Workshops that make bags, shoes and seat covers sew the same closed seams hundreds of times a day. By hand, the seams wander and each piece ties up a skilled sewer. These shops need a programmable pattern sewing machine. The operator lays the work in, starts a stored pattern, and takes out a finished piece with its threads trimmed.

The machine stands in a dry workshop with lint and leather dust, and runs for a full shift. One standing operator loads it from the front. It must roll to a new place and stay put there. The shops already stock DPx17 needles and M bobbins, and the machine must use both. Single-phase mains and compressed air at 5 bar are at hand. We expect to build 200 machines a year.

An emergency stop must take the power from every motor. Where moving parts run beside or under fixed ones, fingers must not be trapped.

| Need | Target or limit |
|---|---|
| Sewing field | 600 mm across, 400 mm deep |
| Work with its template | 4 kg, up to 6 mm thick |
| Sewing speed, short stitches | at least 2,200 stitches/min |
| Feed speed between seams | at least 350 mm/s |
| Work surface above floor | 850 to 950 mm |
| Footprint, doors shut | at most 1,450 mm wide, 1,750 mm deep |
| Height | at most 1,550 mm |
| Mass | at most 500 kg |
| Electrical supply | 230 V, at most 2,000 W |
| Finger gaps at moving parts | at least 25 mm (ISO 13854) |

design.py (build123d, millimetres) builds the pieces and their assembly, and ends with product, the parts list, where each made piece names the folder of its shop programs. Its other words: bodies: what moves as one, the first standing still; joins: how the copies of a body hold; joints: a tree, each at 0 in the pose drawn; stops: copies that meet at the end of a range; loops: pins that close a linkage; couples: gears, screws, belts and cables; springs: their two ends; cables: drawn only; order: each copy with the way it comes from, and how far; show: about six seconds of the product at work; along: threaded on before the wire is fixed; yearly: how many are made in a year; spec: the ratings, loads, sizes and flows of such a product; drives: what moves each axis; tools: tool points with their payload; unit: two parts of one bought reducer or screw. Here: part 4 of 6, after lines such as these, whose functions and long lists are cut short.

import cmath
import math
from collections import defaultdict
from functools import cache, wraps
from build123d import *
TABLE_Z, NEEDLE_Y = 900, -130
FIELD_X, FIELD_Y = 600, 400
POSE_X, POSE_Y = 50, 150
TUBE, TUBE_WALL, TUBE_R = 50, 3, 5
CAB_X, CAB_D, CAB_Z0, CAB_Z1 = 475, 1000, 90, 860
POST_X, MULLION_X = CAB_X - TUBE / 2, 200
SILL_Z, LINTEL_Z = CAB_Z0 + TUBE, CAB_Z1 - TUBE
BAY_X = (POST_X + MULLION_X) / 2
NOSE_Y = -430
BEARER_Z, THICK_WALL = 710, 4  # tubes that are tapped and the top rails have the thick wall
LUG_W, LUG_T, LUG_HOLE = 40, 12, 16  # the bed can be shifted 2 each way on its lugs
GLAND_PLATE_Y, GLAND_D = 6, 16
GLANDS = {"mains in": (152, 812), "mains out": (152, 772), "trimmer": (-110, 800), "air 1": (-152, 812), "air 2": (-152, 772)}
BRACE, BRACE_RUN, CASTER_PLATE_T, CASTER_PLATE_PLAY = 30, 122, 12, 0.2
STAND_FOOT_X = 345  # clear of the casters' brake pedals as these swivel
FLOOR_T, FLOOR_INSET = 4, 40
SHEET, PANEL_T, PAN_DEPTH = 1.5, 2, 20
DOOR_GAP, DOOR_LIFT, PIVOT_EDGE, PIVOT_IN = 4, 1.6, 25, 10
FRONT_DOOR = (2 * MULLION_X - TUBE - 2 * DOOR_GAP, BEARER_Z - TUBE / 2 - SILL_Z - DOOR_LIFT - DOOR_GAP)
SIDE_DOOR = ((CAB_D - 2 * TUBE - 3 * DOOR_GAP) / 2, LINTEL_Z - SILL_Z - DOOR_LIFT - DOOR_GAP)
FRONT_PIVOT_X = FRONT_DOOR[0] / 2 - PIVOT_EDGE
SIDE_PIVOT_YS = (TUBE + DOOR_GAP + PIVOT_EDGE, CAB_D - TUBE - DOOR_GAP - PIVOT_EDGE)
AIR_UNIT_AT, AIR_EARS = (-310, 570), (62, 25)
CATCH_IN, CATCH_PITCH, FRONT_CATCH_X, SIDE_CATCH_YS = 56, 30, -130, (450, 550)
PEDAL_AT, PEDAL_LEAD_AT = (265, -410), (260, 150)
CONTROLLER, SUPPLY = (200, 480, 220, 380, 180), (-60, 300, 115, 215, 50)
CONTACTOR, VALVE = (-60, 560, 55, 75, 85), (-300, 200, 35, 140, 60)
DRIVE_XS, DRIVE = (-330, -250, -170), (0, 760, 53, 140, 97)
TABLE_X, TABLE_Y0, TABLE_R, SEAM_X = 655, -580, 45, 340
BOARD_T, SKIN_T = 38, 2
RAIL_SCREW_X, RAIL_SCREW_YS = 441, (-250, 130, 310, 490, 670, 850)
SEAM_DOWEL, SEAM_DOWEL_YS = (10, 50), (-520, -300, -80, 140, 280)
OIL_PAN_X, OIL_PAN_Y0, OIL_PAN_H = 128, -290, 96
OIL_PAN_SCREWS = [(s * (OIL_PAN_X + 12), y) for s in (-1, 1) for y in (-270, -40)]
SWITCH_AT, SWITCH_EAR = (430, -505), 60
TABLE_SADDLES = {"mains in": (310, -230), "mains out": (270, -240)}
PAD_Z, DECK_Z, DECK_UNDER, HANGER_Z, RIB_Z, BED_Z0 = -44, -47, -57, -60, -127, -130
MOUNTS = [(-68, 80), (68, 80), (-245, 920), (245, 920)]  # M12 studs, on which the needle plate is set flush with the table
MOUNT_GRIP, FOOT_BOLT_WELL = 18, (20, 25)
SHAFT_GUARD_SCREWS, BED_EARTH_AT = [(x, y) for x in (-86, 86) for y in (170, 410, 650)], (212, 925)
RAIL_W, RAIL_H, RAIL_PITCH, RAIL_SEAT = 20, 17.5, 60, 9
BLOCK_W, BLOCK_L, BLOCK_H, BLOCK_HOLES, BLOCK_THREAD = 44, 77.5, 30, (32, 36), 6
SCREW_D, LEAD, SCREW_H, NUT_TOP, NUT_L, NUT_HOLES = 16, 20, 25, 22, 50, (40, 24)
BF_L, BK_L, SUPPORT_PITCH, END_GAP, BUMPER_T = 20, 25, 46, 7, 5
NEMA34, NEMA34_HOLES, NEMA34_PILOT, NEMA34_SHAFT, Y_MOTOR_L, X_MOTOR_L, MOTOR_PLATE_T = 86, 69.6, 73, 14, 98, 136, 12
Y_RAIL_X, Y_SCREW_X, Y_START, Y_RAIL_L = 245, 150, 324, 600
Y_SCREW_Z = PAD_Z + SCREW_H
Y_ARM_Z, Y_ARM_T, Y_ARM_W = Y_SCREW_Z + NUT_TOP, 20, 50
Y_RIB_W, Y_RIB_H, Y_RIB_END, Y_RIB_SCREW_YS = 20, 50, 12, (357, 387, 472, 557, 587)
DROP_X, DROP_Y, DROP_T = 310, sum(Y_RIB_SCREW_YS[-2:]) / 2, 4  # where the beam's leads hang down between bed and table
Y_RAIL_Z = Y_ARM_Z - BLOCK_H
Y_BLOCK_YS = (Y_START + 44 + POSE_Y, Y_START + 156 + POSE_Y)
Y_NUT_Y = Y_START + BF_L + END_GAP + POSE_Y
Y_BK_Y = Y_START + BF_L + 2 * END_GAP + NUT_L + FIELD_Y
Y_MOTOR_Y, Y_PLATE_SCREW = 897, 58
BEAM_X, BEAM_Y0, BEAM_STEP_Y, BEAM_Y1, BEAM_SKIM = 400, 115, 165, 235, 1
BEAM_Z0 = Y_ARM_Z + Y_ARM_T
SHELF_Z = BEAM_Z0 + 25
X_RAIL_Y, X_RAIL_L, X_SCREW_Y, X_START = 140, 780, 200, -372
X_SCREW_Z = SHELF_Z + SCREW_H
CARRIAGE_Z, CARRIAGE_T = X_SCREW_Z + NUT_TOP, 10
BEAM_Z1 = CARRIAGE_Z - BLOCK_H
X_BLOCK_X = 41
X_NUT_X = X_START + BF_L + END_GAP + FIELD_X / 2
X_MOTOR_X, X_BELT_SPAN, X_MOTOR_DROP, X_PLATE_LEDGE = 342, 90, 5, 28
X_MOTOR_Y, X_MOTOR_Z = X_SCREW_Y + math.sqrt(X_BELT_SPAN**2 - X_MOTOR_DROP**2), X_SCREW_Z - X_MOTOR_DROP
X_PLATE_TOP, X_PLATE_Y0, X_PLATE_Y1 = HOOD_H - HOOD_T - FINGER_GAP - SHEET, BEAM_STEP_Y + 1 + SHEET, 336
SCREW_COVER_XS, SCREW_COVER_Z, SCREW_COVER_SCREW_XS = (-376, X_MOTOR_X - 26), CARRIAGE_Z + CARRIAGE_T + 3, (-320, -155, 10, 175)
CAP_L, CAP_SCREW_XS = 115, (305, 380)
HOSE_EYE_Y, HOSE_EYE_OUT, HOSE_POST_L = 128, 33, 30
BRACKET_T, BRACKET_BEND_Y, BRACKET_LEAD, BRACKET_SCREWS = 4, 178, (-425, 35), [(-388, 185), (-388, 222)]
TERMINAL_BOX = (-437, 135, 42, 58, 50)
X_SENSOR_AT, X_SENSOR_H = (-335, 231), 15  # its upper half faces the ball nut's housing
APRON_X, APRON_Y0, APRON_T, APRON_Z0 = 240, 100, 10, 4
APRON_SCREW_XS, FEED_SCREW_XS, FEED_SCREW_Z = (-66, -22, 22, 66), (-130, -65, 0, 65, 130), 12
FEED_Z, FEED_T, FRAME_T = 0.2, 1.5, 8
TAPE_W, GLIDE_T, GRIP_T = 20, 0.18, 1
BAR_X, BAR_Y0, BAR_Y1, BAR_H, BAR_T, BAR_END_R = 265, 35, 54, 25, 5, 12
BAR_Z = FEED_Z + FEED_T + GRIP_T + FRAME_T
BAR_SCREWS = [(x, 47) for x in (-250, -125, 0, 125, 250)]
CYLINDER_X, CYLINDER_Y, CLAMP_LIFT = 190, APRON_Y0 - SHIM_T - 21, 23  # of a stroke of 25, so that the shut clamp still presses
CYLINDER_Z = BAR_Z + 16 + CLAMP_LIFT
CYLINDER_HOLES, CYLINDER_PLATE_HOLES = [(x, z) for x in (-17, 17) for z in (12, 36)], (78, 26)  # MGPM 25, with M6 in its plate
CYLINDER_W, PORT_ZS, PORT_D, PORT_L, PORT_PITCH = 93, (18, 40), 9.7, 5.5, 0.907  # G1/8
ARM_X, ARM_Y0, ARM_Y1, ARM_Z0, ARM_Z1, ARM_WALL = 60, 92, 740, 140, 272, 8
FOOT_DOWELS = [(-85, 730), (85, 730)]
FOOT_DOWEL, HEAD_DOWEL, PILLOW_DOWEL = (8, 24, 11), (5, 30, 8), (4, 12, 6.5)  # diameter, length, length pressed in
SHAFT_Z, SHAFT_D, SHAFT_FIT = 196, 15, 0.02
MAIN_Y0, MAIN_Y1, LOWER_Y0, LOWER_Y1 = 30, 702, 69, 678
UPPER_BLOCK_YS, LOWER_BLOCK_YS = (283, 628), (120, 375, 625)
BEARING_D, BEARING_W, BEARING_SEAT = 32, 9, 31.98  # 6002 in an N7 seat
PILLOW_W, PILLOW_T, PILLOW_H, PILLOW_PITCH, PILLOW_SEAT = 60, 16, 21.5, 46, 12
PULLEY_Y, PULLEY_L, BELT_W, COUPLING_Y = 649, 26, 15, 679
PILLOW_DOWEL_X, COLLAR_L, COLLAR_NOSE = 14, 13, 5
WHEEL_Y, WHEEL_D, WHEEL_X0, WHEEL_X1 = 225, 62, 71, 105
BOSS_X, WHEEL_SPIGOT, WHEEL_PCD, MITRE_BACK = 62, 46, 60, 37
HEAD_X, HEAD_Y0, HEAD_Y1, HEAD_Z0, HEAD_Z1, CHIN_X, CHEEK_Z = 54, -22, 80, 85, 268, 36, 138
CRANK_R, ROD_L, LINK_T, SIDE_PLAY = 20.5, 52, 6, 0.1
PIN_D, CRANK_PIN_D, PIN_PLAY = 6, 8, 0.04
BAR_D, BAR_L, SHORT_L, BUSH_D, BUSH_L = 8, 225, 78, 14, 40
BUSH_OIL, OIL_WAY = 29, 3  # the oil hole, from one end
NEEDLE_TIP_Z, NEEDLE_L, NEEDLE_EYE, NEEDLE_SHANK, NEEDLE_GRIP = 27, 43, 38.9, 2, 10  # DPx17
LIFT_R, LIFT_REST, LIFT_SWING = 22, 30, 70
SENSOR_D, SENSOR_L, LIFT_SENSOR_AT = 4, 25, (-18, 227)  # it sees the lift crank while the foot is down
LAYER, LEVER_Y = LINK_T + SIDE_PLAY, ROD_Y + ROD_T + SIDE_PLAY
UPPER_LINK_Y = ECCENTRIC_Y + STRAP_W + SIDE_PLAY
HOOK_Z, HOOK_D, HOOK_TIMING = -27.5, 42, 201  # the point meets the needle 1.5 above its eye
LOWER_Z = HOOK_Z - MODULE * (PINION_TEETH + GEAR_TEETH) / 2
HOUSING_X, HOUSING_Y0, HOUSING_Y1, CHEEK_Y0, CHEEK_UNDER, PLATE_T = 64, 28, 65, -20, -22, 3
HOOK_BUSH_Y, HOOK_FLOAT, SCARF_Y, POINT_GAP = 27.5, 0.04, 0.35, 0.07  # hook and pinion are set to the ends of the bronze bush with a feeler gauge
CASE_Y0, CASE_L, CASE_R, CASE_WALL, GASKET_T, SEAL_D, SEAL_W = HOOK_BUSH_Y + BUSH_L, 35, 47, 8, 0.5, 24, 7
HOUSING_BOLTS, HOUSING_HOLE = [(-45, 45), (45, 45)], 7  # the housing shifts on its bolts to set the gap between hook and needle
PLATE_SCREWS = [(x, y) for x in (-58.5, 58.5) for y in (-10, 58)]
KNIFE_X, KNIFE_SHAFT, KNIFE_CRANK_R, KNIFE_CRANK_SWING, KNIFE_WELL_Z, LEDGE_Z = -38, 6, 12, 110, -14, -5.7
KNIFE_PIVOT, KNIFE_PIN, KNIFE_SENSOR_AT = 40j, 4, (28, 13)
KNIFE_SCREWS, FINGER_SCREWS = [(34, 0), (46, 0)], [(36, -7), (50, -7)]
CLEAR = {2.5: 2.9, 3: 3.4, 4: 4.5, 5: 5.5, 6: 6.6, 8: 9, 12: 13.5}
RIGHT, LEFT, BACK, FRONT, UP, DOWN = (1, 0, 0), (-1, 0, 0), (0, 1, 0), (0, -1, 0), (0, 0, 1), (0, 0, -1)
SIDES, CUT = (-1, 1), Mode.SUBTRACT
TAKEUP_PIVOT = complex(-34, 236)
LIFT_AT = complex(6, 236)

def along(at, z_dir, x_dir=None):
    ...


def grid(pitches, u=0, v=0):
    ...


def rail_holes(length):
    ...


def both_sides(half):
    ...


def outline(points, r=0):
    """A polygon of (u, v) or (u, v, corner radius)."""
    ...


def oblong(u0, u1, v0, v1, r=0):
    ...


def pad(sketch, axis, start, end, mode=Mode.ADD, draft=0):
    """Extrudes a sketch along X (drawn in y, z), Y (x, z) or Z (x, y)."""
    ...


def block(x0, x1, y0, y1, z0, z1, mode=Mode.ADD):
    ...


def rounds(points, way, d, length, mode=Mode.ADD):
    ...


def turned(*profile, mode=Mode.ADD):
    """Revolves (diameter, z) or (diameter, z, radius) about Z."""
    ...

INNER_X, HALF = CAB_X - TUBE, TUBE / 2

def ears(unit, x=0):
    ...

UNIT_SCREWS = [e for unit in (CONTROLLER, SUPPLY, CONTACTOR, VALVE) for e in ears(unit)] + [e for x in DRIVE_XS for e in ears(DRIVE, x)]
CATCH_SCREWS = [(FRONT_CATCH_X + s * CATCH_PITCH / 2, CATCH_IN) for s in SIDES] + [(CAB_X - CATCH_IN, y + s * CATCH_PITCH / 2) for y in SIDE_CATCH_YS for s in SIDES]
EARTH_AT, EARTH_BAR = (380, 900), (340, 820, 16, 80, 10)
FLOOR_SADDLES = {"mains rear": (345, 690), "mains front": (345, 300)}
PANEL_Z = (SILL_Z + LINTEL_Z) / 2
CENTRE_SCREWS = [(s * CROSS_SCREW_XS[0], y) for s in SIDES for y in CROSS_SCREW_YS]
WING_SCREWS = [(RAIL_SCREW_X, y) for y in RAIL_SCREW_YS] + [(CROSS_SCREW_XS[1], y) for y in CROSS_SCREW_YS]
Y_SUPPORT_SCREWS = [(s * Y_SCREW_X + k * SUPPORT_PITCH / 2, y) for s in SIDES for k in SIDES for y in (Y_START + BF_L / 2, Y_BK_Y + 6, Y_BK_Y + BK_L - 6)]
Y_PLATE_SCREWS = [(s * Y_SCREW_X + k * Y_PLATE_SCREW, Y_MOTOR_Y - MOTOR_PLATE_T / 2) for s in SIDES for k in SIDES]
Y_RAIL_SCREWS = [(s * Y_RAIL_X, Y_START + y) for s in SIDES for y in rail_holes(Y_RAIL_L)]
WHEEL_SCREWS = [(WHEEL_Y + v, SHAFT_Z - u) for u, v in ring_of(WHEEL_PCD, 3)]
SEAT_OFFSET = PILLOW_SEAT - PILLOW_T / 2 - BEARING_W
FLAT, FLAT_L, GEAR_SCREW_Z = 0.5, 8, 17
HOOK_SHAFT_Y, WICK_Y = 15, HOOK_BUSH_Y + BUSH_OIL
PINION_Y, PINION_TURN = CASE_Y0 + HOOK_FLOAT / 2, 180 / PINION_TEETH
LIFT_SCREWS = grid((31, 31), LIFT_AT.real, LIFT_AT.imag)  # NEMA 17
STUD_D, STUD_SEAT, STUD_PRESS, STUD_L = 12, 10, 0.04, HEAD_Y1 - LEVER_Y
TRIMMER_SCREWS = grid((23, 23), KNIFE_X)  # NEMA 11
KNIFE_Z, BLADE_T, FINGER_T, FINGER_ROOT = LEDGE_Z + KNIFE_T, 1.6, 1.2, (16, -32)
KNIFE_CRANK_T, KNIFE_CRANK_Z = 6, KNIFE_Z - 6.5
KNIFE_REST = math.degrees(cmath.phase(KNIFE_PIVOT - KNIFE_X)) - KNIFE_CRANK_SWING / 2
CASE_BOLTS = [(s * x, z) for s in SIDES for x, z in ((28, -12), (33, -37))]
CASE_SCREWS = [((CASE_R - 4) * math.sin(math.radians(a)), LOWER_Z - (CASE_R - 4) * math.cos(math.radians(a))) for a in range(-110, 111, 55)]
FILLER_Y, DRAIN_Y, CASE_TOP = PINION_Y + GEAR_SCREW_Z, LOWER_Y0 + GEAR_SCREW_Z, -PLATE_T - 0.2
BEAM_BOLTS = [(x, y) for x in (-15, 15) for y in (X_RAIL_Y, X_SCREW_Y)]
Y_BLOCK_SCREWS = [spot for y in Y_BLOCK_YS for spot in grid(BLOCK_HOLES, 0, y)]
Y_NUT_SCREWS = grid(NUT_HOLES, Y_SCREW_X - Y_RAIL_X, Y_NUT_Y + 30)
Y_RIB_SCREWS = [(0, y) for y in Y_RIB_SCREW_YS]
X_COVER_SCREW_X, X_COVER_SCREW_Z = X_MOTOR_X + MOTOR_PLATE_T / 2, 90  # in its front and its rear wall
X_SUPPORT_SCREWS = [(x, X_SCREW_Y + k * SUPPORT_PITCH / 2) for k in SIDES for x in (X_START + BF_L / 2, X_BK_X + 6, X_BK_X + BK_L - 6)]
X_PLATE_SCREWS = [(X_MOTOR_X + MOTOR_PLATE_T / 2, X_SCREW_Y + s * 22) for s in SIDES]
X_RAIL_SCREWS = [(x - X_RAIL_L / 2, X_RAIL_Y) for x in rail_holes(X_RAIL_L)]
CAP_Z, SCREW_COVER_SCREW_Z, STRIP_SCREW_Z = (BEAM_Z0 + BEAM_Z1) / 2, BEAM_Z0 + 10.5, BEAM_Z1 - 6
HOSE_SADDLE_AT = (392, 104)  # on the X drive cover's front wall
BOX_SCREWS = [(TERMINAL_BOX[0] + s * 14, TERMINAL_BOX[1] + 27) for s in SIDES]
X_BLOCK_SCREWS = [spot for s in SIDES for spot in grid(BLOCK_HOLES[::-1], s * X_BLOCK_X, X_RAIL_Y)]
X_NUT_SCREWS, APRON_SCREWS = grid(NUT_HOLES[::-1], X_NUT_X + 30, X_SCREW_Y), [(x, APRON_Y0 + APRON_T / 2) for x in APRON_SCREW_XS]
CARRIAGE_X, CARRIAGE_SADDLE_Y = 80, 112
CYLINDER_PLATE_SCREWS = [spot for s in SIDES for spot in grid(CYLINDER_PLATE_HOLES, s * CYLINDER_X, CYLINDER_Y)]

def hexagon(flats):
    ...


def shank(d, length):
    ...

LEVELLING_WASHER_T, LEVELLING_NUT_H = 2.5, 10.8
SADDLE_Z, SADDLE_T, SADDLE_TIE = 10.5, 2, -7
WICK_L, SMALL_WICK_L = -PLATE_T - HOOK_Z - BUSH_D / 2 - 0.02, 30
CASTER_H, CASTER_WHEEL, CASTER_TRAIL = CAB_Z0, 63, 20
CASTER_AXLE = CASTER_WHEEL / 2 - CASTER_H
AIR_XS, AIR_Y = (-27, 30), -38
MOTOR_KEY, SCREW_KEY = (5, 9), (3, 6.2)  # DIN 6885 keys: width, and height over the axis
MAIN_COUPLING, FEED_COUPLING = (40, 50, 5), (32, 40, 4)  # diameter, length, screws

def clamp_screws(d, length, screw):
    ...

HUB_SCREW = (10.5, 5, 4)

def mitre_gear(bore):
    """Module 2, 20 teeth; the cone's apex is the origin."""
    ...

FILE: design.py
@cache
def make_handwheel_mitre_gear():
    return mitre_gear(BAR_D)


@cache
def make_rotary_hook():
    """Its point is on +x, and stands forward into the needle's scarf."""
    rim, back = 0.65, HOOK_BUSH_Y - HOOK_FLOAT / 2
    with BuildPart() as p:
        turned((35.1, rim), (HOOK_D, rim), (HOOK_D, 16.5), (18, 16.5), (18, back), (BAR_D, back), (BAR_D, 14), (35.1, 14))
        pad(outline([(0, 0), (0, rim + 0.2), (12, 4, 1), (12, 9, 2), (-22, 9), (-22, 0)]), "X", 5, 25, CUT)
        block(HOOK_D / 2 - 0.7, HOOK_D / 2 - 0.1, 0, 1.5, SCARF_Y + POINT_GAP, rim + 0.1)
        rounds([(0, 0, 22)], RIGHT, 4, 9, CUT)
    return p.part


@cache
def make_hook_basket():
    notch = CHEEK_UNDER - HOOK_Z
    with BuildPart() as p:
        turned((0, -6), (4, -6), (4, 7), (26.6, 7), (26.6, -9), (35, -9), (35, 13.9), (0, 13.9))
        block(12, 20, -2.5, 2.5, -3, 1.5, CUT)
        block(notch - 2.4, notch + 0.4, 12, 20, -9, -2, CUT)
    return p.part


@cache
def make_bobbin_case():
    with BuildPart() as p:
        turned((0, -7), (26.6, -7, 2), (26.6, 6), (25.4, 6), (25.4, -5), (6, -5), (6, 7), (4, 7), (4, -6), (0, -6))
        block(-3, 3, -10, 10, -8.5, -7)
    return p.part


@cache
def make_bobbin():
    with BuildPart() as p:
        turned((6, -5), (25, -5), (25, -4.3), (8, -4.3), (8, 5.3), (25, 5.3), (25, 6), (6, 6))
    return p.part


@cache
def make_needle():
    eye = NEEDLE_L - NEEDLE_EYE
    with BuildPart() as p:
        turned((0, 0), (0.1, 0), (1.1, 3), (1.1, NEEDLE_L - 17), (NEEDLE_SHANK, NEEDLE_L - 14), (NEEDLE_SHANK, NEEDLE_L), (0, NEEDLE_L))
        block(-0.2, 0.2, -1, 1, eye - 1, eye, CUT)
        block(-1, 1, SCARF_Y, 1, eye + 0.3, eye + 5, CUT)
    return p.part


RAIL_SECTION = [(z, y) for y, z in both_sides([(10, 0), (10, 7), (7.5, 9), (7.5, 11), (10, 13), (10, 16), (8.5, RAIL_H)])]


def guide_rail(length):
    """It runs along z, with its top toward +x."""
    with BuildPart() as p:
        pad(outline(RAIL_SECTION), "Z", 0, length)
        rounds([(0, 0, z) for z in rail_holes(length)], RIGHT, 6, RAIL_H, CUT)
        rounds([(RAIL_SEAT, 0, z) for z in rail_holes(length)], RIGHT, 9.5, RAIL_H, CUT)
    return p.part


@cache
def make_y_rail():
    return guide_rail(Y_RAIL_L)


@cache
def make_x_rail():
    return guide_rail(X_RAIL_L)


@cache
def make_guide_block():
    with BuildPart() as p:
        block(4.6, BLOCK_H, -BLOCK_W / 2, BLOCK_W / 2, -25, 25)
        block(4.6, BLOCK_H - 1, 0.5 - BLOCK_W / 2, BLOCK_W / 2 - 0.5, -BLOCK_L / 2, BLOCK_L / 2)
        pad(outline([(z * 1.003, y * 1.01) for z, y in RAIL_SECTION]), "Z", -BLOCK_L, BLOCK_L, CUT)
        rounds([(BLOCK_H, y, z) for y, z in grid(BLOCK_HOLES)], LEFT, 5, BLOCK_THREAD, CUT)
    return p.part


def ball_screw(travel, tail, key=0):
    fixed = BF_L + 2 * END_GAP + NUT_L + travel
    lock = fixed + BK_L
    with BuildPart() as p:
        turned((0, 1), (10, 1), (10, BF_L + 0.5), (SCREW_D, BF_L + 0.5), (SCREW_D, fixed - 0.05), (12, fixed - 0.05), (12, lock + 0.05), (22, lock + 0.05), (22, lock + 10), (10, lock + 10), (10, lock + tail), (0, lock + tail))
        if key:
            block(-SCREW_KEY[0] / 2, SCREW_KEY[0] / 2, 0, SCREW_KEY[1], lock + tail - 2 - key, lock + tail - 2)
    return p.part


@cache
def make_y_ball_screw():
    return ball_screw(FIELD_Y, 30)


@cache
def make_x_ball_screw():
    return ball_screw(FIELD_X, 45, 22)


@cache
def make_ball_nut():
    """The flanged nut in its housing."""
    with BuildPart() as p:
        rounds([(0, 0, 0)], UP, 48, 10)
        block(-20, 20, -30, 30, 0, 10, Mode.INTERSECT)
        block(-20, NUT_TOP, -26, 26, 10, NUT_L)
        rounds([(0, 0, 0)], UP, SCREW_D + 0.1, NUT_L, CUT)
        rounds([(NUT_TOP, y, z) for y, z in grid(NUT_HOLES, 0, 30)], LEFT, 5, 12, CUT)
    return p.part


SUPPORT_SHOULDER = 32.5


def screw_support(length, bore, bearings, zs):
    with BuildPart() as p:
        block(-SCREW_H, SUPPORT_SHOULDER - SCREW_H, -30, 30, 0, length)
        block(0, 18, -17, 17, 0, length)
        rounds([(0, 0, 0)], UP, bore + 2, length, CUT)
        rounds([(0, 0, length / 2 - 4 * bearings)], UP, bore + 16, 8 * bearings, CUT)
        rounds([(-SCREW_H, s * SUPPORT_PITCH / 2, z) for s in SIDES for z in zs], RIGHT, CLEAR[6], SUPPORT_SHOULDER, CUT)
    return p.part


@cache
def make_free_support():
    return screw_support(BF_L, 10, 1, [BF_L / 2])


@cache
def make_fixed_support():
    return screw_support(BK_L, 12, 2, [6, BK_L - 6])


CYLINDER_RODS = [(-32, 16), (0, 12), (32, 16)]


@cache
def make_clamp_cylinder():
    with BuildPart() as p:
        pad(oblong(-CYLINDER_W / 2, CYLINDER_W / 2, -21, 21, 3), "Z", 0, 62.5)
        for x, d in CYLINDER_RODS:
            rounds([(x, 0, 0)], UP, d + 0.08, 30 + CLAMP_LIFT, CUT)
        for x in (-7, 7):
            block(x - 2, x + 2, -21, -17, 0, 62.5, CUT)
        rounds([(x, -21, z) for x, z in CYLINDER_HOLES], BACK, CLEAR[5], 42, CUT)
        rounds([(x, -21, z) for x, z in CYLINDER_HOLES], BACK, 9.5, 6, CUT)
        for s in SIDES:
            rounds([(s * CYLINDER_W / 2, 0, z) for z in PORT_ZS], (-s, 0, 0), PORT_D, PORT_L + 0.5, CUT)
    return p.part


@cache
def make_clamp_slide():
    plate = -6 - CLAMP_LIFT
    with BuildPart() as p:
        pad(oblong(-45.5, 45.5, -19, 19, 3), "Z", plate - 10, plate)
        for x, d in CYLINDER_RODS:
            rounds([(x, 0, plate)], UP, d, 30 - plate)
        rounds([(x, y, plate) for x, y in grid(CYLINDER_PLATE_HOLES)], DOWN, 6, 10, CUT)
    return p.part


FITTING_L, BRANCH_PITCH, HOSE_D = 16, 12, 4


def push_in_fitting(*xs):
    with BuildPart() as p:
        turned(*shank(PORT_D, PORT_L), (PORT_D, 0), (0, 0))
        pad(hexagon(13), "Z", 0, 4)
        rounds([(x, 0, 4) for x in xs], UP, BRANCH_PITCH + 0.5, FITTING_L - 4)
        rounds([(x, 0, 6) for x in xs], UP, HOSE_D, FITTING_L, CUT)
        rounds([(0, 0, -PORT_L)], UP, 4, PORT_L + 8, CUT)
        block(xs[0] - 1, xs[-1] + 1, -1.5, 1.5, 5, 8, CUT)
    return p.part


@cache
def make_air_fitting():
    return push_in_fitting(0)


@cache
def make_air_branch():
    return push_in_fitting(-BRANCH_PITCH / 2, BRANCH_PITCH / 2)


@cache
def make_port_plug():
    with BuildPart() as p:
        turned(*shank(PORT_D, PORT_L), (PORT_D, 0), (14, 0), (14, 3), (0, 3))
        pad(hexagon(5), "Z", -1, 3, CUT)
    return p.part


# ---------------------------------------------------------------- Places, joins and order of assembly

FLOOR, TABLE, NEEDLE = Pos(0, 0, 0), Pos(0, 0, TABLE_Z), Pos(0, NEEDLE_Y, TABLE_Z)
CARRIAGE = TABLE * Pos(POSE_X, 0, 0)
PLACES, BODIES, JOINS = defaultdict(list), defaultdict(list, frame=[]), []


def put(name, place, body="frame"):
    PLACES[name].append(place)
    BODIES[body].append(copy := f"{name}-{len(PLACES[name])}")
    return copy


def join(copy, how, *others):
    JOINS.extend([copy, other, how] for other in others)
    return copy


def step(copies, way=None, travel=60):
    copies = [copies] if isinstance(copies, str) else copies
    return {"put": copies, "from": list(way), "travel": travel} if way else {"put": copies}


def then(first, *moves):
    """Carries a step's way on by further straight moves, counted outward."""
    return {"put": first["put"], "path": [[first["travel"] * v for v in first["from"]], *map(list, moves)]}


def group(name, steps, way, travel):
    return [{"group": name, "steps": steps}, step("@" + name, way, travel)]


def spot(place, *point):
    return [round(v, 4) for v in (place * Pos(*point)).position]


def heading(place, way):
    return tuple(round(v, 6) for v in (place * Pos(*way)).position - place.position)


def screws(name, place, points, out, body="frame", travel=None):
    """Screws whose heads look toward out."""
    length = float(name.rpartition("x")[2]) if name[-1].isdigit() else 30
    return step([put(name, place * along(p, out), body) for p in points], heading(place, out), travel or length + 30)


def set_screw(d, length, place, z, radius, body, travel=None):
    """On the hub's own +x, with its tip on the shaft."""
    return screws(f"Set screw M{d}x{length}", place, [(radius + length, 0, z)], RIGHT, body, travel)


def facing(pin, y, toward=None):
    """The place of a flat piece that looks forward, with its back at y, its origin on a pin and its x toward another."""
    way = 1 if toward is None else toward - pin
    return NEEDLE * along((pin.real, y, pin.imag), FRONT, (way.real, 0, way.imag))


def level(points, z):
    return [(x, y, z) for x, y in points]


def upright(points, y):
    return [(x, y, z) for x, z in points]


def washers(place, points, body):
    return step([put("Plain washer", place * Pos(*p), body) for p in points], UP)


def clinch(d, place, points, out, sheet, body="frame"):
    """Nuts pressed into the side of a sheet that looks toward out."""
    return step([join(put("Clinch nut" if d == 4 else "Small clinch nut", place * along(p, out), body), "press", sheet) for p in points], heading(place, out), 30)


LUGS, LUG_STACK = {}, 1.3


def earth_lug(name, place, body="frame"):
    LUGS[name] = place * Pos(0, 0, 0.5)
    return [step(put("Toothed washer", place, body), heading(place, UP), 30), step(put("Earth lug", LUGS[name], body), heading(place, UP), 30)]


def earth_bond(name, place, sheet, t, body="frame"):
    """A stud pressed in flush with the sheet's outside, which is z = 0, and a lug under its nut."""
    stud = step(join(put("Earth stud", place, body), "press", sheet), heading(place, DOWN), 30)
    return [stud, *earth_lug(name, place * Pos(0, 0, t), body), step(put("Lock nut", place * Pos(0, 0, t + LUG_STACK), body), heading(place, UP), 30)]


SADDLES = {}


def saddle(name, place, body="frame", screw="Button screw M4x8"):
    """A screwed tie saddle, with x along its cable."""
    SADDLES[name] = (place * Pos(SADDLE_TIE, 0, SADDLE_Z), body)
    return [step(put("Tie saddle", place, body), heading(place, UP), 30), screws(screw, place, [(0, 0, SADDLE_T)], UP, body)]


SIDE_DOOR_Z = SILL_Z + DOOR_LIFT + SIDE_DOOR[1] / 2
DOORS = {
    "front door": ("Front door", along((FRONT_PIVOT_X, 0, SILL_Z + DOOR_LIFT + FRONT_DOOR[1] / 2), BACK, LEFT), FRONT_DOOR[1], UP),
    "side door": ("Side door", along((CAB_X, SIDE_PIVOT_YS[1], SIDE_DOOR_Z), LEFT, FRONT), SIDE_DOOR[1], UP),
    "plain door": ("Plain door", along((CAB_X, SIDE_PIVOT_YS[0], SIDE_DOOR_Z), LEFT, BACK), SIDE_DOOR[1], DOWN),
}
DECK_TOP, THROUGH_THE_BACK = SILL_Z + FLOOR_T, (0, CAB_D + 50, 0)
AIR_UNIT = Pos(AIR_UNIT_AT[0], 0, AIR_UNIT_AT[1])


def stand():
    """MIG welded, then powder coated as one."""
    sill_z, rail_z, rear_y = CAB_Z0 + HALF, LINTEL_Z + HALF, CAB_D - HALF
    posts = [put("Corner post", Pos(s * POST_X, y, CAB_Z0)) for y in (HALF, rear_y) for s in SIDES]
    weld = lambda name, place, *others: join(put(name, place), "weld", *others)
    front, rear = weld("Front sill", Pos(0, HALF, sill_z), *posts[:2]), weld("Rear sill", Pos(0, rear_y, sill_z), *posts[2:])
    left, right = weld("Left sill", Pos(-POST_X, CAB_D / 2, sill_z), *posts[::2]), weld("Right sill", Pos(POST_X, CAB_D / 2, sill_z), *posts[1::2])
    mullions = [weld("Mullion", Pos(s * MULLION_X, HALF, SILL_Z), front) for s in SIDES]
    rails = [weld(name, Pos(s * POST_X, 0, rail_z), *posts[k::2]) for k, (s, name) in enumerate(zip(SIDES, ("Left top rail", "Right top rail")))]
    panels = [weld(name, along((s * BAY_X, 0, PANEL_Z), BACK, LEFT), posts[k], mullions[k]) for k, (s, name) in enumerate(zip(SIDES, ("Left front panel", "Right front panel")))]
    return [
        step(front), step(posts[0], LEFT), step(posts[1], RIGHT), step([left, right], BACK), step(posts[2:], BACK), step(rear, BACK),
        step([weld("Caster plate", PLACES["Corner post"][k] * Pos(CASTER_PLATE_PLAY, CASTER_PLATE_PLAY, 0), post) for k, post in enumerate(posts)], DOWN),
        step([weld("Caster plate", Pos(s * STAND_FOOT_X, y, CAB_Z0 - CASTER_PLATE_T), sill) for y, sill in ((HALF, front), (rear_y, rear)) for s in SIDES], DOWN),
        step(mullions, UP),
        step(weld("Cabinet floor", Pos(0, 0, SILL_Z), front, rear, left, right), UP, 760),
        step(weld("Front bearer", Pos(0, HALF, BEARER_Z), *mullions), FRONT),
        step(weld("Rear bearer", Pos(0, rear_y, BEARER_Z), *posts[2:]), BACK),
        step([weld("Bed lug", Pos(x, y, BEARER_Z + HALF) * Rot(0, 0, 180 * (k // 2)), ("Front bearer-1", "Rear bearer-1")[k // 2]) for k, (x, y) in enumerate(MOUNTS)], UP, 130),
        step(weld("Gland plate", along((0, GLAND_PLATE_Y + PANEL_T, 0), FRONT, RIGHT), "Front bearer-1", *mullions), FRONT),
        step(rails, UP),
        step([weld("Lintel", Pos(s * BAY_X, HALF, rail_z) * Rot(0, 0, 90 - 90 * s), rails[k], mullions[k]) for k, s in enumerate(SIDES)], UP),
        step(weld("Nose rail", Pos(0, NOSE_Y + HALF, rail_z), *rails), UP),
        step([weld("Brace", along((s * (POST_X + 5), -BRACE_RUN / 2, LINTEL_Z - BRACE_RUN / 2), RIGHT, (0, 1, -1)), rails[k], posts[k]) for k, s in enumerate(SIDES)], (0, -1, -1)),
        *group("air panel", [step(panels[0]), clinch(4, AIR_UNIT, [(s * AIR_EARS[0], PANEL_T, AIR_EARS[1]) for s in SIDES], BACK, panels[0])], FRONT, 22), step(panels[1], FRONT, 22),
        step(weld("Side panel", along((-CAB_X, CAB_D / 2, PANEL_Z), RIGHT, BACK), *posts[::2]), LEFT),
    ]


def cabinet_fittings():
    steps = []
    for plate, swivel in zip(PLACES["Caster plate"], (90, 90, -90, -90)):
        fork = plate * Rot(0, 0, swivel)
        steps.append(step([put("Caster fork", fork), put("Caster wheel", fork * along((CASTER_TRAIL, 0, CASTER_AXLE), BACK))], DOWN))
    for k, plate in enumerate(PLACES["Caster plate"][4:], 1):
        ground = plate * Pos(0, 0, CASTER_PLATE_T - CAB_Z0)
        foot = [step([put("Stand foot", ground), put("Foot sole", ground)]), step(put("Levelling nut", plate * Pos(0, 0, -LEVELLING_NUT_H)), UP)]
        steps += group(f"stand foot {k}", foot, DOWN, 60)
    units = [put(name, Pos(*unit[:2], DECK_TOP)) for name, unit in (("Controller", CONTROLLER), ("Feed supply", SUPPLY), ("Contactor", CONTACTOR), ("Clamp valve", VALVE), ("Earth bar", EARTH_BAR))]
    units += [put("Feed drive", Pos(x, DRIVE[1], DECK_TOP)) for x in DRIVE_XS]
    catches = [put("Door catch", Pos(FRONT_CATCH_X, CATCH_IN, DECK_TOP))] + [put("Door catch", Pos(CAB_X - CATCH_IN, y, DECK_TOP) * Rot(0, 0, 90)) for y in SIDE_CATCH_YS[::-1]]
    air = [put("Air unit", AIR_UNIT), put("Air knob", AIR_UNIT * Pos(AIR_XS[0], AIR_Y, 20)), put("Air gauge", AIR_UNIT * along((AIR_XS[0], AIR_Y - 21, 8), FRONT))]
    air += [put("Air bowl", AIR_UNIT * Pos(x, AIR_Y, -22)) for x in AIR_XS]
    return steps + [
        step(units, UP, 800), step(catches[0], FRONT, 100), step(catches[1:], RIGHT, 100),
        *earth_lug("stand", Pos(*EARTH_AT, DECK_TOP)),
        *(part for name, at in FLOOR_SADDLES.items() for part in saddle(name, along((*at, DECK_TOP), UP, FRONT))),
        screws("Button screw M4x8", FLOOR, level(UNIT_SCREWS + CATCH_SCREWS + ears(EARTH_BAR), DECK_TOP + 3) + level([EARTH_AT], DECK_TOP + LUG_STACK), UP),
        step(put("Cable gland", along((*PEDAL_LEAD_AT, SILL_Z), DOWN)), DOWN), step(put("Gland nut", Pos(*PEDAL_LEAD_AT, DECK_TOP)), UP),
        step(air, FRONT),
        screws("Button screw M4x8", AIR_UNIT, [(s * AIR_EARS[0], -2, AIR_EARS[1]) for s in SIDES], FRONT),
        step([put("Cable gland", along(at, FRONT)) for at in upright(GLANDS.values(), GLAND_PLATE_Y)], FRONT),
        step([put("Gland nut", along(at, BACK)) for at in upright(GLANDS.values(), GLAND_PLATE_Y + PANEL_T)], BACK, CAB_D),
        step([put("Levelling washer", Pos(x, y, BEARER_Z + HALF + LUG_T)) for x, y in MOUNTS], UP, 150),
    ]


def bearing(place, seat, shaft, body):
    """The inner ring is a light push fit, j5, with retaining compound"""
    return step([join(put("Bearing outer ring", place), "press", seat), join(put("Bearing inner ring", place, body), "press", shaft)], heading(place, DOWN), 30)


ON_FLAT, ON_BAR, ON_SHAFT = SHAFT_D / 2 - FLAT, (BAR_D - PIN_PLAY) / 2, (SHAFT_D - SHAFT_FIT) / 2


def pillow(name, k, y, z, top, shaft, body, collared, travel):
    """The first block on a shaft has its shoulder in front, the others behind. Collars on both sides of one bearing locate the shaft."""
    place = NEEDLE * along((0, y, z), BACK if k else FRONT, top)
    housing, seat = put("Bearing block", place), place * Pos(0, 0, SEAT_OFFSET)
    pressed = group(name, [step(housing), bearing(seat, housing, shaft, body)], BACK, travel)
    if not collared:
        return pressed
    collars = [[step(put("Shaft collar", at, body), BACK, travel), set_screw(5, 8, at, COLLAR_L - 4, ON_SHAFT, body)] for at in (seat * Rot(180, 0, 0), seat * Pos(0, 0, BEARING_W))]
    ahead, behind = collars if k else collars[::-1]
    return [ahead[0], *pressed, ahead[1], *behind]


def shaft_in_blocks(name, shaft, body, ys, end, z, top, located):
    """On the bench, each bearing is pressed into its block, and then onto the shaft by a sleeve on its inner ring."""
    steps = [step(shaft)]
    for k, y in enumerate(ys):
        steps += pillow(f"{name} {k + 1}", k, y, z, top, shaft, body, k == located, end - y + 40)
    return steps


def dowels(casting, sizes, points, out, travel=60):
    """Of each pair, the left pin is round and the right one a diamond pin."""
    d, length, depth = sizes
    name = lambda x: f"{'Dowel' if x < 0 else 'Diamond pin'} {d}x{length}"
    return step([join(put(name(at[0]), NEEDLE * along(at, out, RIGHT) * Pos(0, 0, -depth)), "press", casting) for at in points], out, travel)


def pillow_dowels(casting, ys, z, out):
    return dowels(casting, PILLOW_DOWEL, [(s * PILLOW_DOWEL_X, y, z) for s in SIDES for y in ys], out, 120)


def gear_case():
    """The pinion lies in it, in mesh, until the hook's shaft comes."""
    gear, pinion = NEEDLE * along((0, LOWER_Y0, LOWER_Z), BACK, DOWN), NEEDLE * along((0, PINION_Y, HOOK_Z), BACK) * Rot(0, 0, PINION_TURN)
    case = put("Gear case", NEEDLE * Pos(0, CASE_Y0, 0))
    seal = join(put("Oil seal", NEEDLE * along((0, CASE_Y0 + CASE_L + 0.5 - SEAL_W, LOWER_Z), BACK)), "press", case)
    return [
        *group("gear case", [step(case), step(seal, BACK)], FRONT, 60),
        step(put("Hook gear", gear, "lower shaft"), FRONT), set_screw(5, 8, gear, GEAR_SCREW_Z, ON_FLAT, "lower shaft", 50),
        screws("Set screw M6x6", NEEDLE, [(0, DRAIN_Y, LOWER_Z - CASE_R + 0.5)], DOWN),
        step(put("Hook pinion", pinion, "hook"), FRONT),
        step(put("Gear gasket", facing(0, CASE_Y0)), FRONT), step(put("Gear cover", facing(0, CASE_Y0 - GASKET_T)), FRONT),
        screws("Button screw M3x8", NEEDLE, upright(CASE_SCREWS, HOUSING_Y1), FRONT),
    ]


def lower_shaft():
    shaft = put("Lower shaft", NEEDLE * along((0, LOWER_Y0, LOWER_Z), BACK), "lower shaft")
    return shaft_in_blocks("lower bearing", shaft, "lower shaft", LOWER_BLOCK_YS, LOWER_Y1, LOWER_Z, DOWN, 1) + gear_case()


def lower_pulley():
    """Goes into the belt's loop while the idler is slack, and onto the shaft with it."""
    place = NEEDLE * along((0, PULLEY_Y, LOWER_Z), BACK, DOWN)
    parts = step(put("Shaft pulley", place, "lower shaft"), BACK, 32), set_screw(5, 8, place, 4, ON_FLAT, "lower shaft")
    return [then(part, (0, 0, -200), (2 * CAB_X, 0, 0)) for part in parts]


def hook_unit():
    at = lambda y: NEEDLE * along((0, y, HOOK_Z), BACK)
    housing, hook = put("Hook housing", NEEDLE), at(0) * Rot(0, 0, 2 * HOOK_TIMING)
    motor, crank = NEEDLE * Pos(KNIFE_X, 0, CHEEK_UNDER), NEEDLE * Pos(KNIFE_X, 0, KNIFE_CRANK_Z) * Rot(0, 0, KNIFE_REST)
    web = put("Knife crank", crank, "knife crank")
    return [
        step(housing), step(join(put("Bush", at(HOOK_BUSH_Y)), "press", housing), BACK),
        step(put("Oil wick", NEEDLE * Pos(0, WICK_Y, -PLATE_T - WICK_L)), UP),
        *group("hook", [
            step(put("Short shaft", at(HOOK_SHAFT_Y), "hook")),
            step([put("Rotary hook", hook, "hook"), *(put(name, at(0)) for name in ("Hook basket", "Bobbin case", "Bobbin"))], FRONT), set_screw(4, 5, hook, 22, ON_BAR, "hook"),
        ], FRONT, 130),
        step(put("Hook finger", NEEDLE * Pos(0, 0, CHEEK_UNDER - 2)), FRONT), screws("Cap screw M3x8", NEEDLE, level(FINGER_SCREWS, CHEEK_UNDER - 2), DOWN),
        step([put("Trimmer motor", motor), put("Trimmer motor shaft", motor * Rot(0, 0, KNIFE_REST - 90), "knife crank")], DOWN), screws("Cap screw M2.5x12", NEEDLE, level(TRIMMER_SCREWS, KNIFE_WELL_Z), UP),
        step(join(put("Crank sensor", NEEDLE * along((*KNIFE_SENSOR_AT, KNIFE_Z - 0.5), DOWN)), "glue", housing), DOWN),
        step(put("Fixed knife", NEEDLE * Pos(0, 0, LEDGE_Z)), UP), screws("Button screw M3x5", NEEDLE, level(KNIFE_SCREWS, KNIFE_Z), UP),
        *group("knife crank", [step(web), step(join(put("Dowel 4x8", crank * Pos(KNIFE_CRANK_R, 0, 0), "knife crank"), "press", web), UP)], UP, 40),
        set_screw(3, 4, crank * Rot(0, 0, -90), KNIFE_CRANK_T / 2, KNIFE_SHAFT / 2 - FLAT, "knife crank"),
        step(join(put("Dowel 4x12", NEEDLE * along((0, KNIFE_PIVOT.imag, KNIFE_Z + BLADE_T), DOWN)), "press", housing), UP),
        step(put("Moving knife", NEEDLE * Pos(0, KNIFE_PIVOT.imag, KNIFE_Z), "knife"), UP),
    ]


def bed():
    casting = put("Bed", TABLE)
    return [
        step(casting), pillow_dowels(casting, LOWER_BLOCK_YS, HANGER_Z, DOWN),
        *group("lower shaft", lower_shaft(), DOWN, 150),
        screws("Cap screw M6x55", NEEDLE, [(s * PILLOW_PITCH / 2, y, LOWER_Z - PILLOW_H) for s in SIDES for y in LOWER_BLOCK_YS], DOWN),
        step([put("Levelling stud", TABLE * Pos(x, y, BED_Z0 + MOUNT_GRIP)) for x, y in MOUNTS], DOWN),
        step([put("Levelling nut", Pos(x, y, BEARER_Z + HALF + LUG_T + LEVELLING_WASHER_T)) for x, y in MOUNTS], DOWN),
        *earth_lug("bed", TABLE * along((*BED_EARTH_AT, RIB_Z), DOWN)), screws("Button screw M4x8", TABLE, level([BED_EARTH_AT], RIB_Z - LUG_STACK), DOWN),
        dowels(casting, FOOT_DOWEL, level(FOOT_DOWELS, PAD_Z), UP),
        *group("hook unit", hook_unit(), FRONT, 80),
        screws("Cap screw M4x45", NEEDLE, upright(CASE_BOLTS, CASE_Y0 + CASE_L), BACK), screws("Cap screw M6x40", NEEDLE, level(HOUSING_BOLTS, -PLATE_T - 12), UP),
        set_screw(5, 6, NEEDLE * along((0, PINION_Y, HOOK_Z), BACK), GEAR_SCREW_Z, ON_BAR, "hook"), screws("Set screw M6x6", NEEDLE, [(0, FILLER_Y, CASE_TOP)], UP),
    ]


def screw_set(name, start, travel, nut_at, base, spindle, rider):
    """A ball screw with its nut and supports, and the bumpers that are stuck on these."""
    fixed_at = BF_L + 2 * END_GAP + NUT_L + travel
    free, fixed = put("Free support", start, base), put("Fixed support", start * Pos(0, 0, fixed_at), base)
    bearings = [put("End bearing", start * Pos(0, 0, BF_L / 2 - 4), base), put("Thrust bearing", start * Pos(0, 0, fixed_at + BK_L / 2 - 8), base)]
    return [
        step([free, fixed, *bearings, put(name, start, spindle), put("Ball nut", start * Pos(0, 0, nut_at), rider)], UP, 80),
        step([join(put("Bumper", start * Pos(0, 0, z) * Rot(0, 0, -90), base), "glue", on) for z, on in ((BF_L, free), (fixed_at - BUMPER_T, fixed))], UP),
    ]


def clamp_coupling(name, sizes, place, body, shafts, travel):
    """Slid on with its screws loose."""
    hub = join(put(name, place, body), "clamp", *shafts)
    return group(f"{body} coupling", [step(hub), screws(f"Cap screw M{sizes[2]}x16", place, clamp_screws(*sizes), BACK, body)], BACK, travel)


def stepper(motor, plate, plate_place, place, base, rotor):
    return [
        step(put(plate, plate_place, base)),
        step([put(motor, place, base), put(f"{motor} shaft", place * Rot(0, 0, -90), rotor)], heading(place, DOWN)),
        screws("Cap screw M5x20", place, level(grid((NEMA34_HOLES, NEMA34_HOLES)), -10), DOWN, base, 160),
    ]


def y_drive():
    steps = [step([put("Y rail", TABLE * along((s * Y_RAIL_X, Y_START, Y_RAIL_Z), BACK)) for s in SIDES], UP), screws("Cap screw M5x20", TABLE, level(Y_RAIL_SCREWS, Y_RAIL_Z + RAIL_SEAT), UP)]
    steps += [step([put("Guide block", TABLE * along((s * Y_RAIL_X, y, Y_RAIL_Z), BACK), "beam") for s in SIDES], BACK, CAB_D + 60 - y) for y in Y_BLOCK_YS]
    for k, (s, body) in enumerate(zip(SIDES, ("left y screw", "right y screw")), 1):
        at = lambda y, way=BACK, x_dir=None: TABLE * along((s * Y_SCREW_X, y, Y_SCREW_Z), way, x_dir)
        steps += screw_set("Y ball screw", at(Y_START), FIELD_Y, Y_NUT_Y - Y_START, "frame", body, "beam")
        steps += clamp_coupling("Feed coupling", FEED_COUPLING, at(Y_BK_Y + BK_L + 11, BACK, LEFT), body, (f"Y ball screw-{k}", f"Feed motor shaft-{k}"), 170)
        steps += group(f"y motor {k}", stepper("Feed motor", "Y motor plate", at(Y_MOTOR_Y - MOTOR_PLATE_T, BACK, LEFT), at(Y_MOTOR_Y, FRONT), "frame", body), BACK, 150)
    return steps + [screws("Cap screw M6x45", TABLE, level(Y_SUPPORT_SCREWS, PAD_Z + SUPPORT_SHOULDER), UP), screws("Cap screw M6x30", TABLE, level(Y_PLATE_SCREWS, Y_SCREW_Z - 5), UP, travel=100)]


def table():
    under, skin = -SKIN_T - BOARD_T, -SKIN_T
    boards = [put(name, TABLE * Pos(x, 0, under)) for name, x in (("Centre board", 0), ("Left board", -SEAM_X), ("Right board", SEAM_X))]
    skins = [put("Centre skin", TABLE * Pos(0, 0, skin)), put("Wing skin", TABLE * Pos(-SEAM_X, 0, 0) * Rot(0, 180, 0)), put("Wing skin", TABLE * Pos(SEAM_X, 0, skin))]
    switch, pan = Pos(*SWITCH_AT, CAB_Z1), put("Oil pan", Pos(0, 0, CAB_Z1 - OIL_PAN_H + SHEET) * Rot(0, 180, 0))
    spots = level(CENTRE_SCREWS, CAB_Z1 - TUBE_WALL) + [(s * x, y, CAB_Z1 - (THICK_WALL if x == RAIL_SCREW_X else TUBE_WALL)) for s in SIDES for x, y in WING_SCREWS]
    lined, hung = group("oil pan", [step(pan), step(join(put("Oil felt", Pos(0, 0, CAB_Z1 - OIL_PAN_H + SHEET)), "rests", pan), UP, 100)], FRONT, 30)
    coach_screws = lambda y0, y1: screws("Coach screw", FLOOR, [p for p in spots if y0 < p[1] < y1], DOWN, travel=220)
    return [
        *group("table top", [
            step(boards[0]),
            *(step([join(put("Seam dowel", TABLE * along((s * SEAM_X - SEAM_DOWEL[1] / 2, y, under + BOARD_T / 2), RIGHT)), "glue", boards[0]) for y in SEAM_DOWEL_YS], (s, 0, 0)) for s in SIDES),
            step(boards[1], LEFT), step(boards[2], RIGHT),
        ], UP, 100),
        coach_screws(TABLE_Y0, 0), then(coach_screws(0, TUBE), THROUGH_THE_BACK), then(coach_screws(TUBE, CAB_D), (2 * CAB_X, 0, 0)),
        *(step(join(sheet, "glue", board), UP) for sheet, board in zip(skins, boards)),
        step(put("Needle plate", NEEDLE * Pos(0, 0, -PLATE_T)), UP), screws("Countersunk screw M3x8", NEEDLE, level(PLATE_SCREWS, -0.04), UP),
        step(join(put("Bobbin hatch", NEEDLE * Pos(0, 0, skin)), "rests", boards[0]), UP),
        lined, then(hung, (0, 0, -120)), screws("Tapping screw", FLOOR, level(OIL_PAN_SCREWS, CAB_Z1 - SHEET), DOWN, travel=130),
        step([put("Power switch", switch), put("Off button", switch * Pos(-22, -30, -30)), put("On button", switch * Pos(22, -30, -30))], DOWN),
        screws("Tapping screw", switch, [(s * SWITCH_EAR, 0, -3) for s in SIDES], DOWN),
        *(part for (name, at), s in zip(TABLE_SADDLES.items(), SIDES) for part in saddle(name, along((*at, CAB_Z1), DOWN, (-s, s, 0)), screw="Tapping screw")),
    ]


HOSE_EYE = TABLE * along((BEAM_X + 2 * SHEET, HOSE_EYE_Y, CAP_Z), RIGHT, BACK)
RIB_TOP = BEAM_Z0 + Y_RIB_H

def beam():
    arms = [TABLE * Pos(-Y_RAIL_X, 0, BEAM_Z0) * Rot(0, 180, 0), TABLE * Pos(Y_RAIL_X, 0, Y_ARM_Z)]
    on_arms = lambda points, z: [(s * (Y_RAIL_X + x), y, z) for s in SIDES for x, y in points]
    at = lambda x, way=RIGHT, x_dir=None: TABLE * along((x, X_SCREW_Y, X_SCREW_Z), way, x_dir)
    at_motor = lambda x, x_dir: TABLE * along((x, X_MOTOR_Y, X_MOTOR_Z), RIGHT, x_dir)
    pulley_x, cover = X_MOTOR_X + MOTOR_PLATE_T + 2, put("X drive cover", TABLE * Pos(0, 0, X_PLATE_TOP), "beam")
    pulleys = {"x screw": ("Screw pulley", at(pulley_x, RIGHT, BACK), "X ball screw-1"), "x motor": ("Motor pulley", at_motor(pulley_x, BACK), "X motor shaft-1")}
    drops, post = [(s * DROP_X, DROP_Y) for s in SIDES], TABLE * along(*upright([HOSE_SADDLE_AT], X_PLATE_Y0 - SHEET), FRONT, LEFT)
    caps = [put("Beam cap", TABLE * along((s * BEAM_X, BEAM_Y0, CAP_Z), FRONT, (s, 0, 0)), "beam") for s in SIDES]
    return [
        step([put("Y arm", place, "beam") for place in arms], UP),
        screws("Cap screw M5x25", TABLE, on_arms(Y_BLOCK_SCREWS, BEAM_Z0), UP, "beam"), screws("Cap screw M5x30", TABLE, on_arms(Y_NUT_SCREWS, BEAM_Z0), UP, "beam"),
        step([put("Y rib", TABLE * Pos(s * Y_RAIL_X, 0, RIB_TOP - Y_RIB_H / 2), "beam") for s in SIDES], UP),
        step([put("Lead bracket", TABLE * Pos(s * Y_RAIL_X, DROP_Y, RIB_TOP) * Rot(0, 0, 90 - 90 * s), "beam") for s in SIDES], UP),
        screws("Cap screw M6x65", TABLE, on_arms(Y_RIB_SCREWS[:-2], RIB_TOP) + on_arms(Y_RIB_SCREWS[-2:], RIB_TOP + DROP_T), UP, "beam"),
        step([put("Cable gland", TABLE * along(p, DOWN), "beam") for p in level(drops, RIB_TOP)], DOWN), step([put("Gland nut", TABLE * Pos(*p), "beam") for p in level(drops, RIB_TOP + DROP_T)], UP),
        step(put("Beam", TABLE, "beam"), UP), screws("Cap screw M6x20", TABLE, on_arms(BEAM_BOLTS, BEAM_Z0 + 6), UP, "beam", 70),
        step(caps[0], FRONT),
        *group("hose guide", [step(caps[1]), step(put("Hose eye", HOSE_EYE, "beam"), RIGHT), step(put("Lock nut", HOSE_EYE * along((0, 0, -SHEET), DOWN), "beam"), LEFT, 130)], RIGHT, 130),
        screws("Button screw M4x8", TABLE, [(s * x, BEAM_Y0 - SHEET, CAP_Z) for s in SIDES for x in CAP_SCREW_XS], FRONT, "beam"),
        step(put("X rail", TABLE * along((-X_RAIL_L / 2, X_RAIL_Y, BEAM_Z1), RIGHT), "beam"), UP), screws("Cap screw M5x20", TABLE, level(X_RAIL_SCREWS, BEAM_Z1 + RAIL_SEAT), UP, "beam"),
        *(step(put("Guide block", CARRIAGE * along((s * X_BLOCK_X, X_RAIL_Y, BEAM_Z1), RIGHT), "carriage"), RIGHT, 460) for s in SIDES),
        step(put("X home sensor", TABLE * Pos(*X_SENSOR_AT, SHELF_Z), "beam"), UP), screws("Cap screw M3x20", TABLE, level([X_SENSOR_AT], SHELF_Z + X_SENSOR_H), UP, "beam"),
        step(put("X screw strip", TABLE * along((0, BEAM_STEP_Y + SHEET, 0), FRONT, RIGHT), "beam"), UP),
        screws("Button screw M4x8", TABLE, [(x, BEAM_STEP_Y + SHEET, STRIP_SCREW_Z) for x in SCREW_COVER_SCREW_XS], BACK, "beam"),
        *screw_set("X ball screw", at(X_START), FIELD_X, X_NUT_X + POSE_X - X_START, "beam", "x screw", "carriage"),
        screws("Cap screw M6x45", TABLE, level(X_SUPPORT_SCREWS, SHELF_Z + SUPPORT_SHOULDER), UP, "beam"),
        *group("x motor", stepper("X motor", "X motor plate", at(X_MOTOR_X + MOTOR_PLATE_T, LEFT, FRONT), at_motor(X_MOTOR_X, FRONT), "beam", "x motor"), RIGHT, 200),
        washers(TABLE, level(X_PLATE_SCREWS, X_SCREW_Z + X_PLATE_LEDGE), "beam"), screws("Cap screw M5x65", TABLE, level(X_PLATE_SCREWS, X_SCREW_Z + X_PLATE_LEDGE + 1), UP, "beam"),
        step([join(put(name, place, body), "clamp", shaft) for body, (name, place, shaft) in pulleys.items()], RIGHT),
        *(screws("Cap screw M4x16", place, [HUB_SCREW], BACK, body) for body, (_, place, _) in pulleys.items()),
        {"put": [put("X belt", at(pulley_x, RIGHT, (0, X_MOTOR_Y - X_SCREW_Y, -X_MOTOR_DROP)), "beam")], "in_place": "wound"},  # endless: it lies round both pulleys as they are slid on
        *group("x drive cover", [step(cover), clinch(4, TABLE, upright([HOSE_SADDLE_AT], X_PLATE_Y0), BACK, cover, "beam")], UP, 120),
        *(screws("Button screw M4x8", TABLE, [(X_COVER_SCREW_X, y, X_COVER_SCREW_Z)], out, "beam") for y, out in ((X_PLATE_Y0 - SHEET, FRONT), (X_PLATE_Y1 + SHEET, BACK))),
        step(put("Hose post", post, "beam"), FRONT), *saddle("beam hoses", post * Pos(0, 0, HOSE_POST_L), "beam"),
        step(put("Cable bracket", TABLE * Pos(0, 0, SHELF_Z), "beam"), UP), screws("Cap screw M5x12", TABLE, level(BRACKET_SCREWS, SHELF_Z + BRACKET_T), UP, "beam"),
        step(join(put("Thick grommet", TABLE * along((BRACKET_LEAD[0], BRACKET_BEND_Y + BRACKET_T, SHELF_Z + BRACKET_LEAD[1]), BACK), "beam"), "snap", "Cable bracket-1"), BACK),
        step(put("Terminal box", TABLE * Pos(*TERMINAL_BOX[:2], SHELF_Z + BRACKET_T), "beam"), UP), screws("Button screw M4x8", TABLE, level(BOX_SCREWS, SHELF_Z + BRACKET_T + 3), UP, "beam"),
    ]


def carriage():
    cylinders = [CARRIAGE * Pos(s * CYLINDER_X, CYLINDER_Y, CYLINDER_Z) for s in SIDES]
    ports = lambda name, k, s: step([put(name, cylinders[k] * along((s * CYLINDER_W / 2, 0, z), (s, 0, 0), BACK), "carriage") for z in PORT_ZS], (s, 0, 0), 30)
    clamp = [
        step(put("Clamp frame", CARRIAGE * Pos(0, 0, BAR_Z - FRAME_T), "clamp")),
        step(put("Clamp bar", CARRIAGE * Pos(0, 0, BAR_Z), "clamp"), UP), screws("Button screw M4x12", CARRIAGE, level(BAR_SCREWS, BAR_Z + BAR_T), UP, "clamp"),
        *(step([put("Clamp cylinder", place, "carriage"), put("Clamp slide", place, "clamp")], UP) for place in cylinders),
        screws("Countersunk screw M6x16", CARRIAGE, level(CYLINDER_PLATE_SCREWS, BAR_Z - FRAME_T + 0.08), DOWN, "clamp"),
        ports("Port plug", 0, -1), ports("Air branch", 0, 1), ports("Air fitting", 1, -1), ports("Port plug", 1, 1),
        step(join(put("Grip tape", CARRIAGE * Pos(0, 0, FEED_Z + FEED_T), "clamp"), "glue", "Clamp frame-1"), DOWN),
    ]
    top, plate = CARRIAGE_Z + CARRIAGE_T, put("Feed plate", CARRIAGE * Pos(0, 0, FEED_Z), "carriage")
    return [
        step(put("Carriage plate", CARRIAGE * Pos(0, 0, CARRIAGE_Z), "carriage"), UP),
        washers(CARRIAGE, level(X_BLOCK_SCREWS, top), "carriage"), screws("Cap screw M5x16", CARRIAGE, level(X_BLOCK_SCREWS, top + 1) + level(X_NUT_SCREWS, top - 5), UP, "carriage"),
        step(put("Apron", CARRIAGE * Pos(0, APRON_Y0, 0), "carriage"), FRONT),
        screws("Cap screw M5x20", CARRIAGE, level(APRON_SCREWS, top), UP, "carriage"),
        *saddle("carriage hoses", CARRIAGE * along((-CARRIAGE_X, CARRIAGE_SADDLE_Y, top - CARRIAGE_T / 2), LEFT, FRONT), "carriage"),
        step(put("X screw cover", TABLE * Pos(0, 0, SCREW_COVER_Z), "beam"), UP, 100),
        screws("Button screw M4x8", TABLE, [(x, BEAM_Y1 + SHEET, SCREW_COVER_SCREW_Z) for x in SCREW_COVER_SCREW_XS], BACK, "beam"),
        *group("feed plate", [step(plate), step(join(put("Glide tape", CARRIAGE * Pos(0, 0, FEED_Z - GLIDE_T), "carriage"), "glue", plate), DOWN)], UP, 130),
        screws("Button screw M4x8", CARRIAGE, [(x, APRON_Y0 - FEED_T, FEED_SCREW_Z) for x in FEED_SCREW_XS], FRONT, "carriage"),
        *group("clamp", clamp, UP, 130),
        step([put("Cylinder shim", CARRIAGE * along((s * CYLINDER_X, APRON_Y0, CYLINDER_Z), FRONT, RIGHT), "carriage") for s in SIDES], UP, 80),
        screws("Cap screw M5x50", CARRIAGE, [(s * CYLINDER_X + x, CYLINDER_Y - 15, CYLINDER_Z + z) for s in SIDES for x, z in CYLINDER_HOLES], FRONT, "carriage"),
    ]


def handwheel():
    at = lambda x: NEEDLE * along((x, WHEEL_Y, SHAFT_Z), RIGHT)
    housing, gear = put("Handwheel housing", at(MITRE_BACK + SIDE_PLAY)), at(0) * Rot(0, 0, 9)
    inside = [
        step(housing), step(join(put("Bush", at(MITRE_BACK + SIDE_PLAY)), "press", housing), RIGHT), step(put("Short shaft", at(20), "handwheel"), RIGHT, 90),
        step(put("Handwheel mitre gear", gear, "handwheel"), LEFT), set_screw(5, 12, gear, 30, ON_BAR, "handwheel"),
        step(join(put("Small oil wick", NEEDLE * Pos(MITRE_BACK + SIDE_PLAY + BUSH_OIL, WHEEL_Y, SHAFT_Z + BAR_D / 2)), "press", housing), UP),
    ]
    return [
        *group("handwheel shaft", inside, RIGHT, 80),
        screws("Countersunk screw M4x16", NEEDLE, [(BOSS_X + 7.88, y, z) for y, z in WHEEL_SCREWS], RIGHT),
        step(put("Handwheel", at(WHEEL_X0), "handwheel"), RIGHT), set_screw(5, 12, at(WHEEL_X0), 15, ON_BAR, "handwheel"),
    ]


LIFT_CRANK_BACK = UPPER_LINK_Y + LAYER + 12


def bulkhead():
    plate, motor = put("Bulkhead", NEEDLE * Pos(0, HEAD_Y1, 0)), facing(LIFT_AT, ARM_Y0)
    return [
        step(plate), bearing(NEEDLE * along((0, HEAD_Y1, SHAFT_Z), BACK), plate, "Main shaft-1", "main shaft"),
        step([put("Lift motor", motor), put("Lift motor shaft", motor * Rot(0, 0, LIFT_REST), "lift crank")], BACK), screws("Cap screw M3x12", NEEDLE, upright(LIFT_SCREWS, HEAD_Y1 + 5), FRONT),
        step(join(put("Takeup stud", NEEDLE * along((TAKEUP_PIVOT.real, HEAD_Y1 - STUD_L, TAKEUP_PIVOT.imag), BACK)), "press", plate), FRONT),
        step(join(put("Crank sensor", NEEDLE * along(*upright([LIFT_SENSOR_AT], LIFT_CRANK_BACK + 0.5), BACK)), "glue", plate), BACK),
    ]
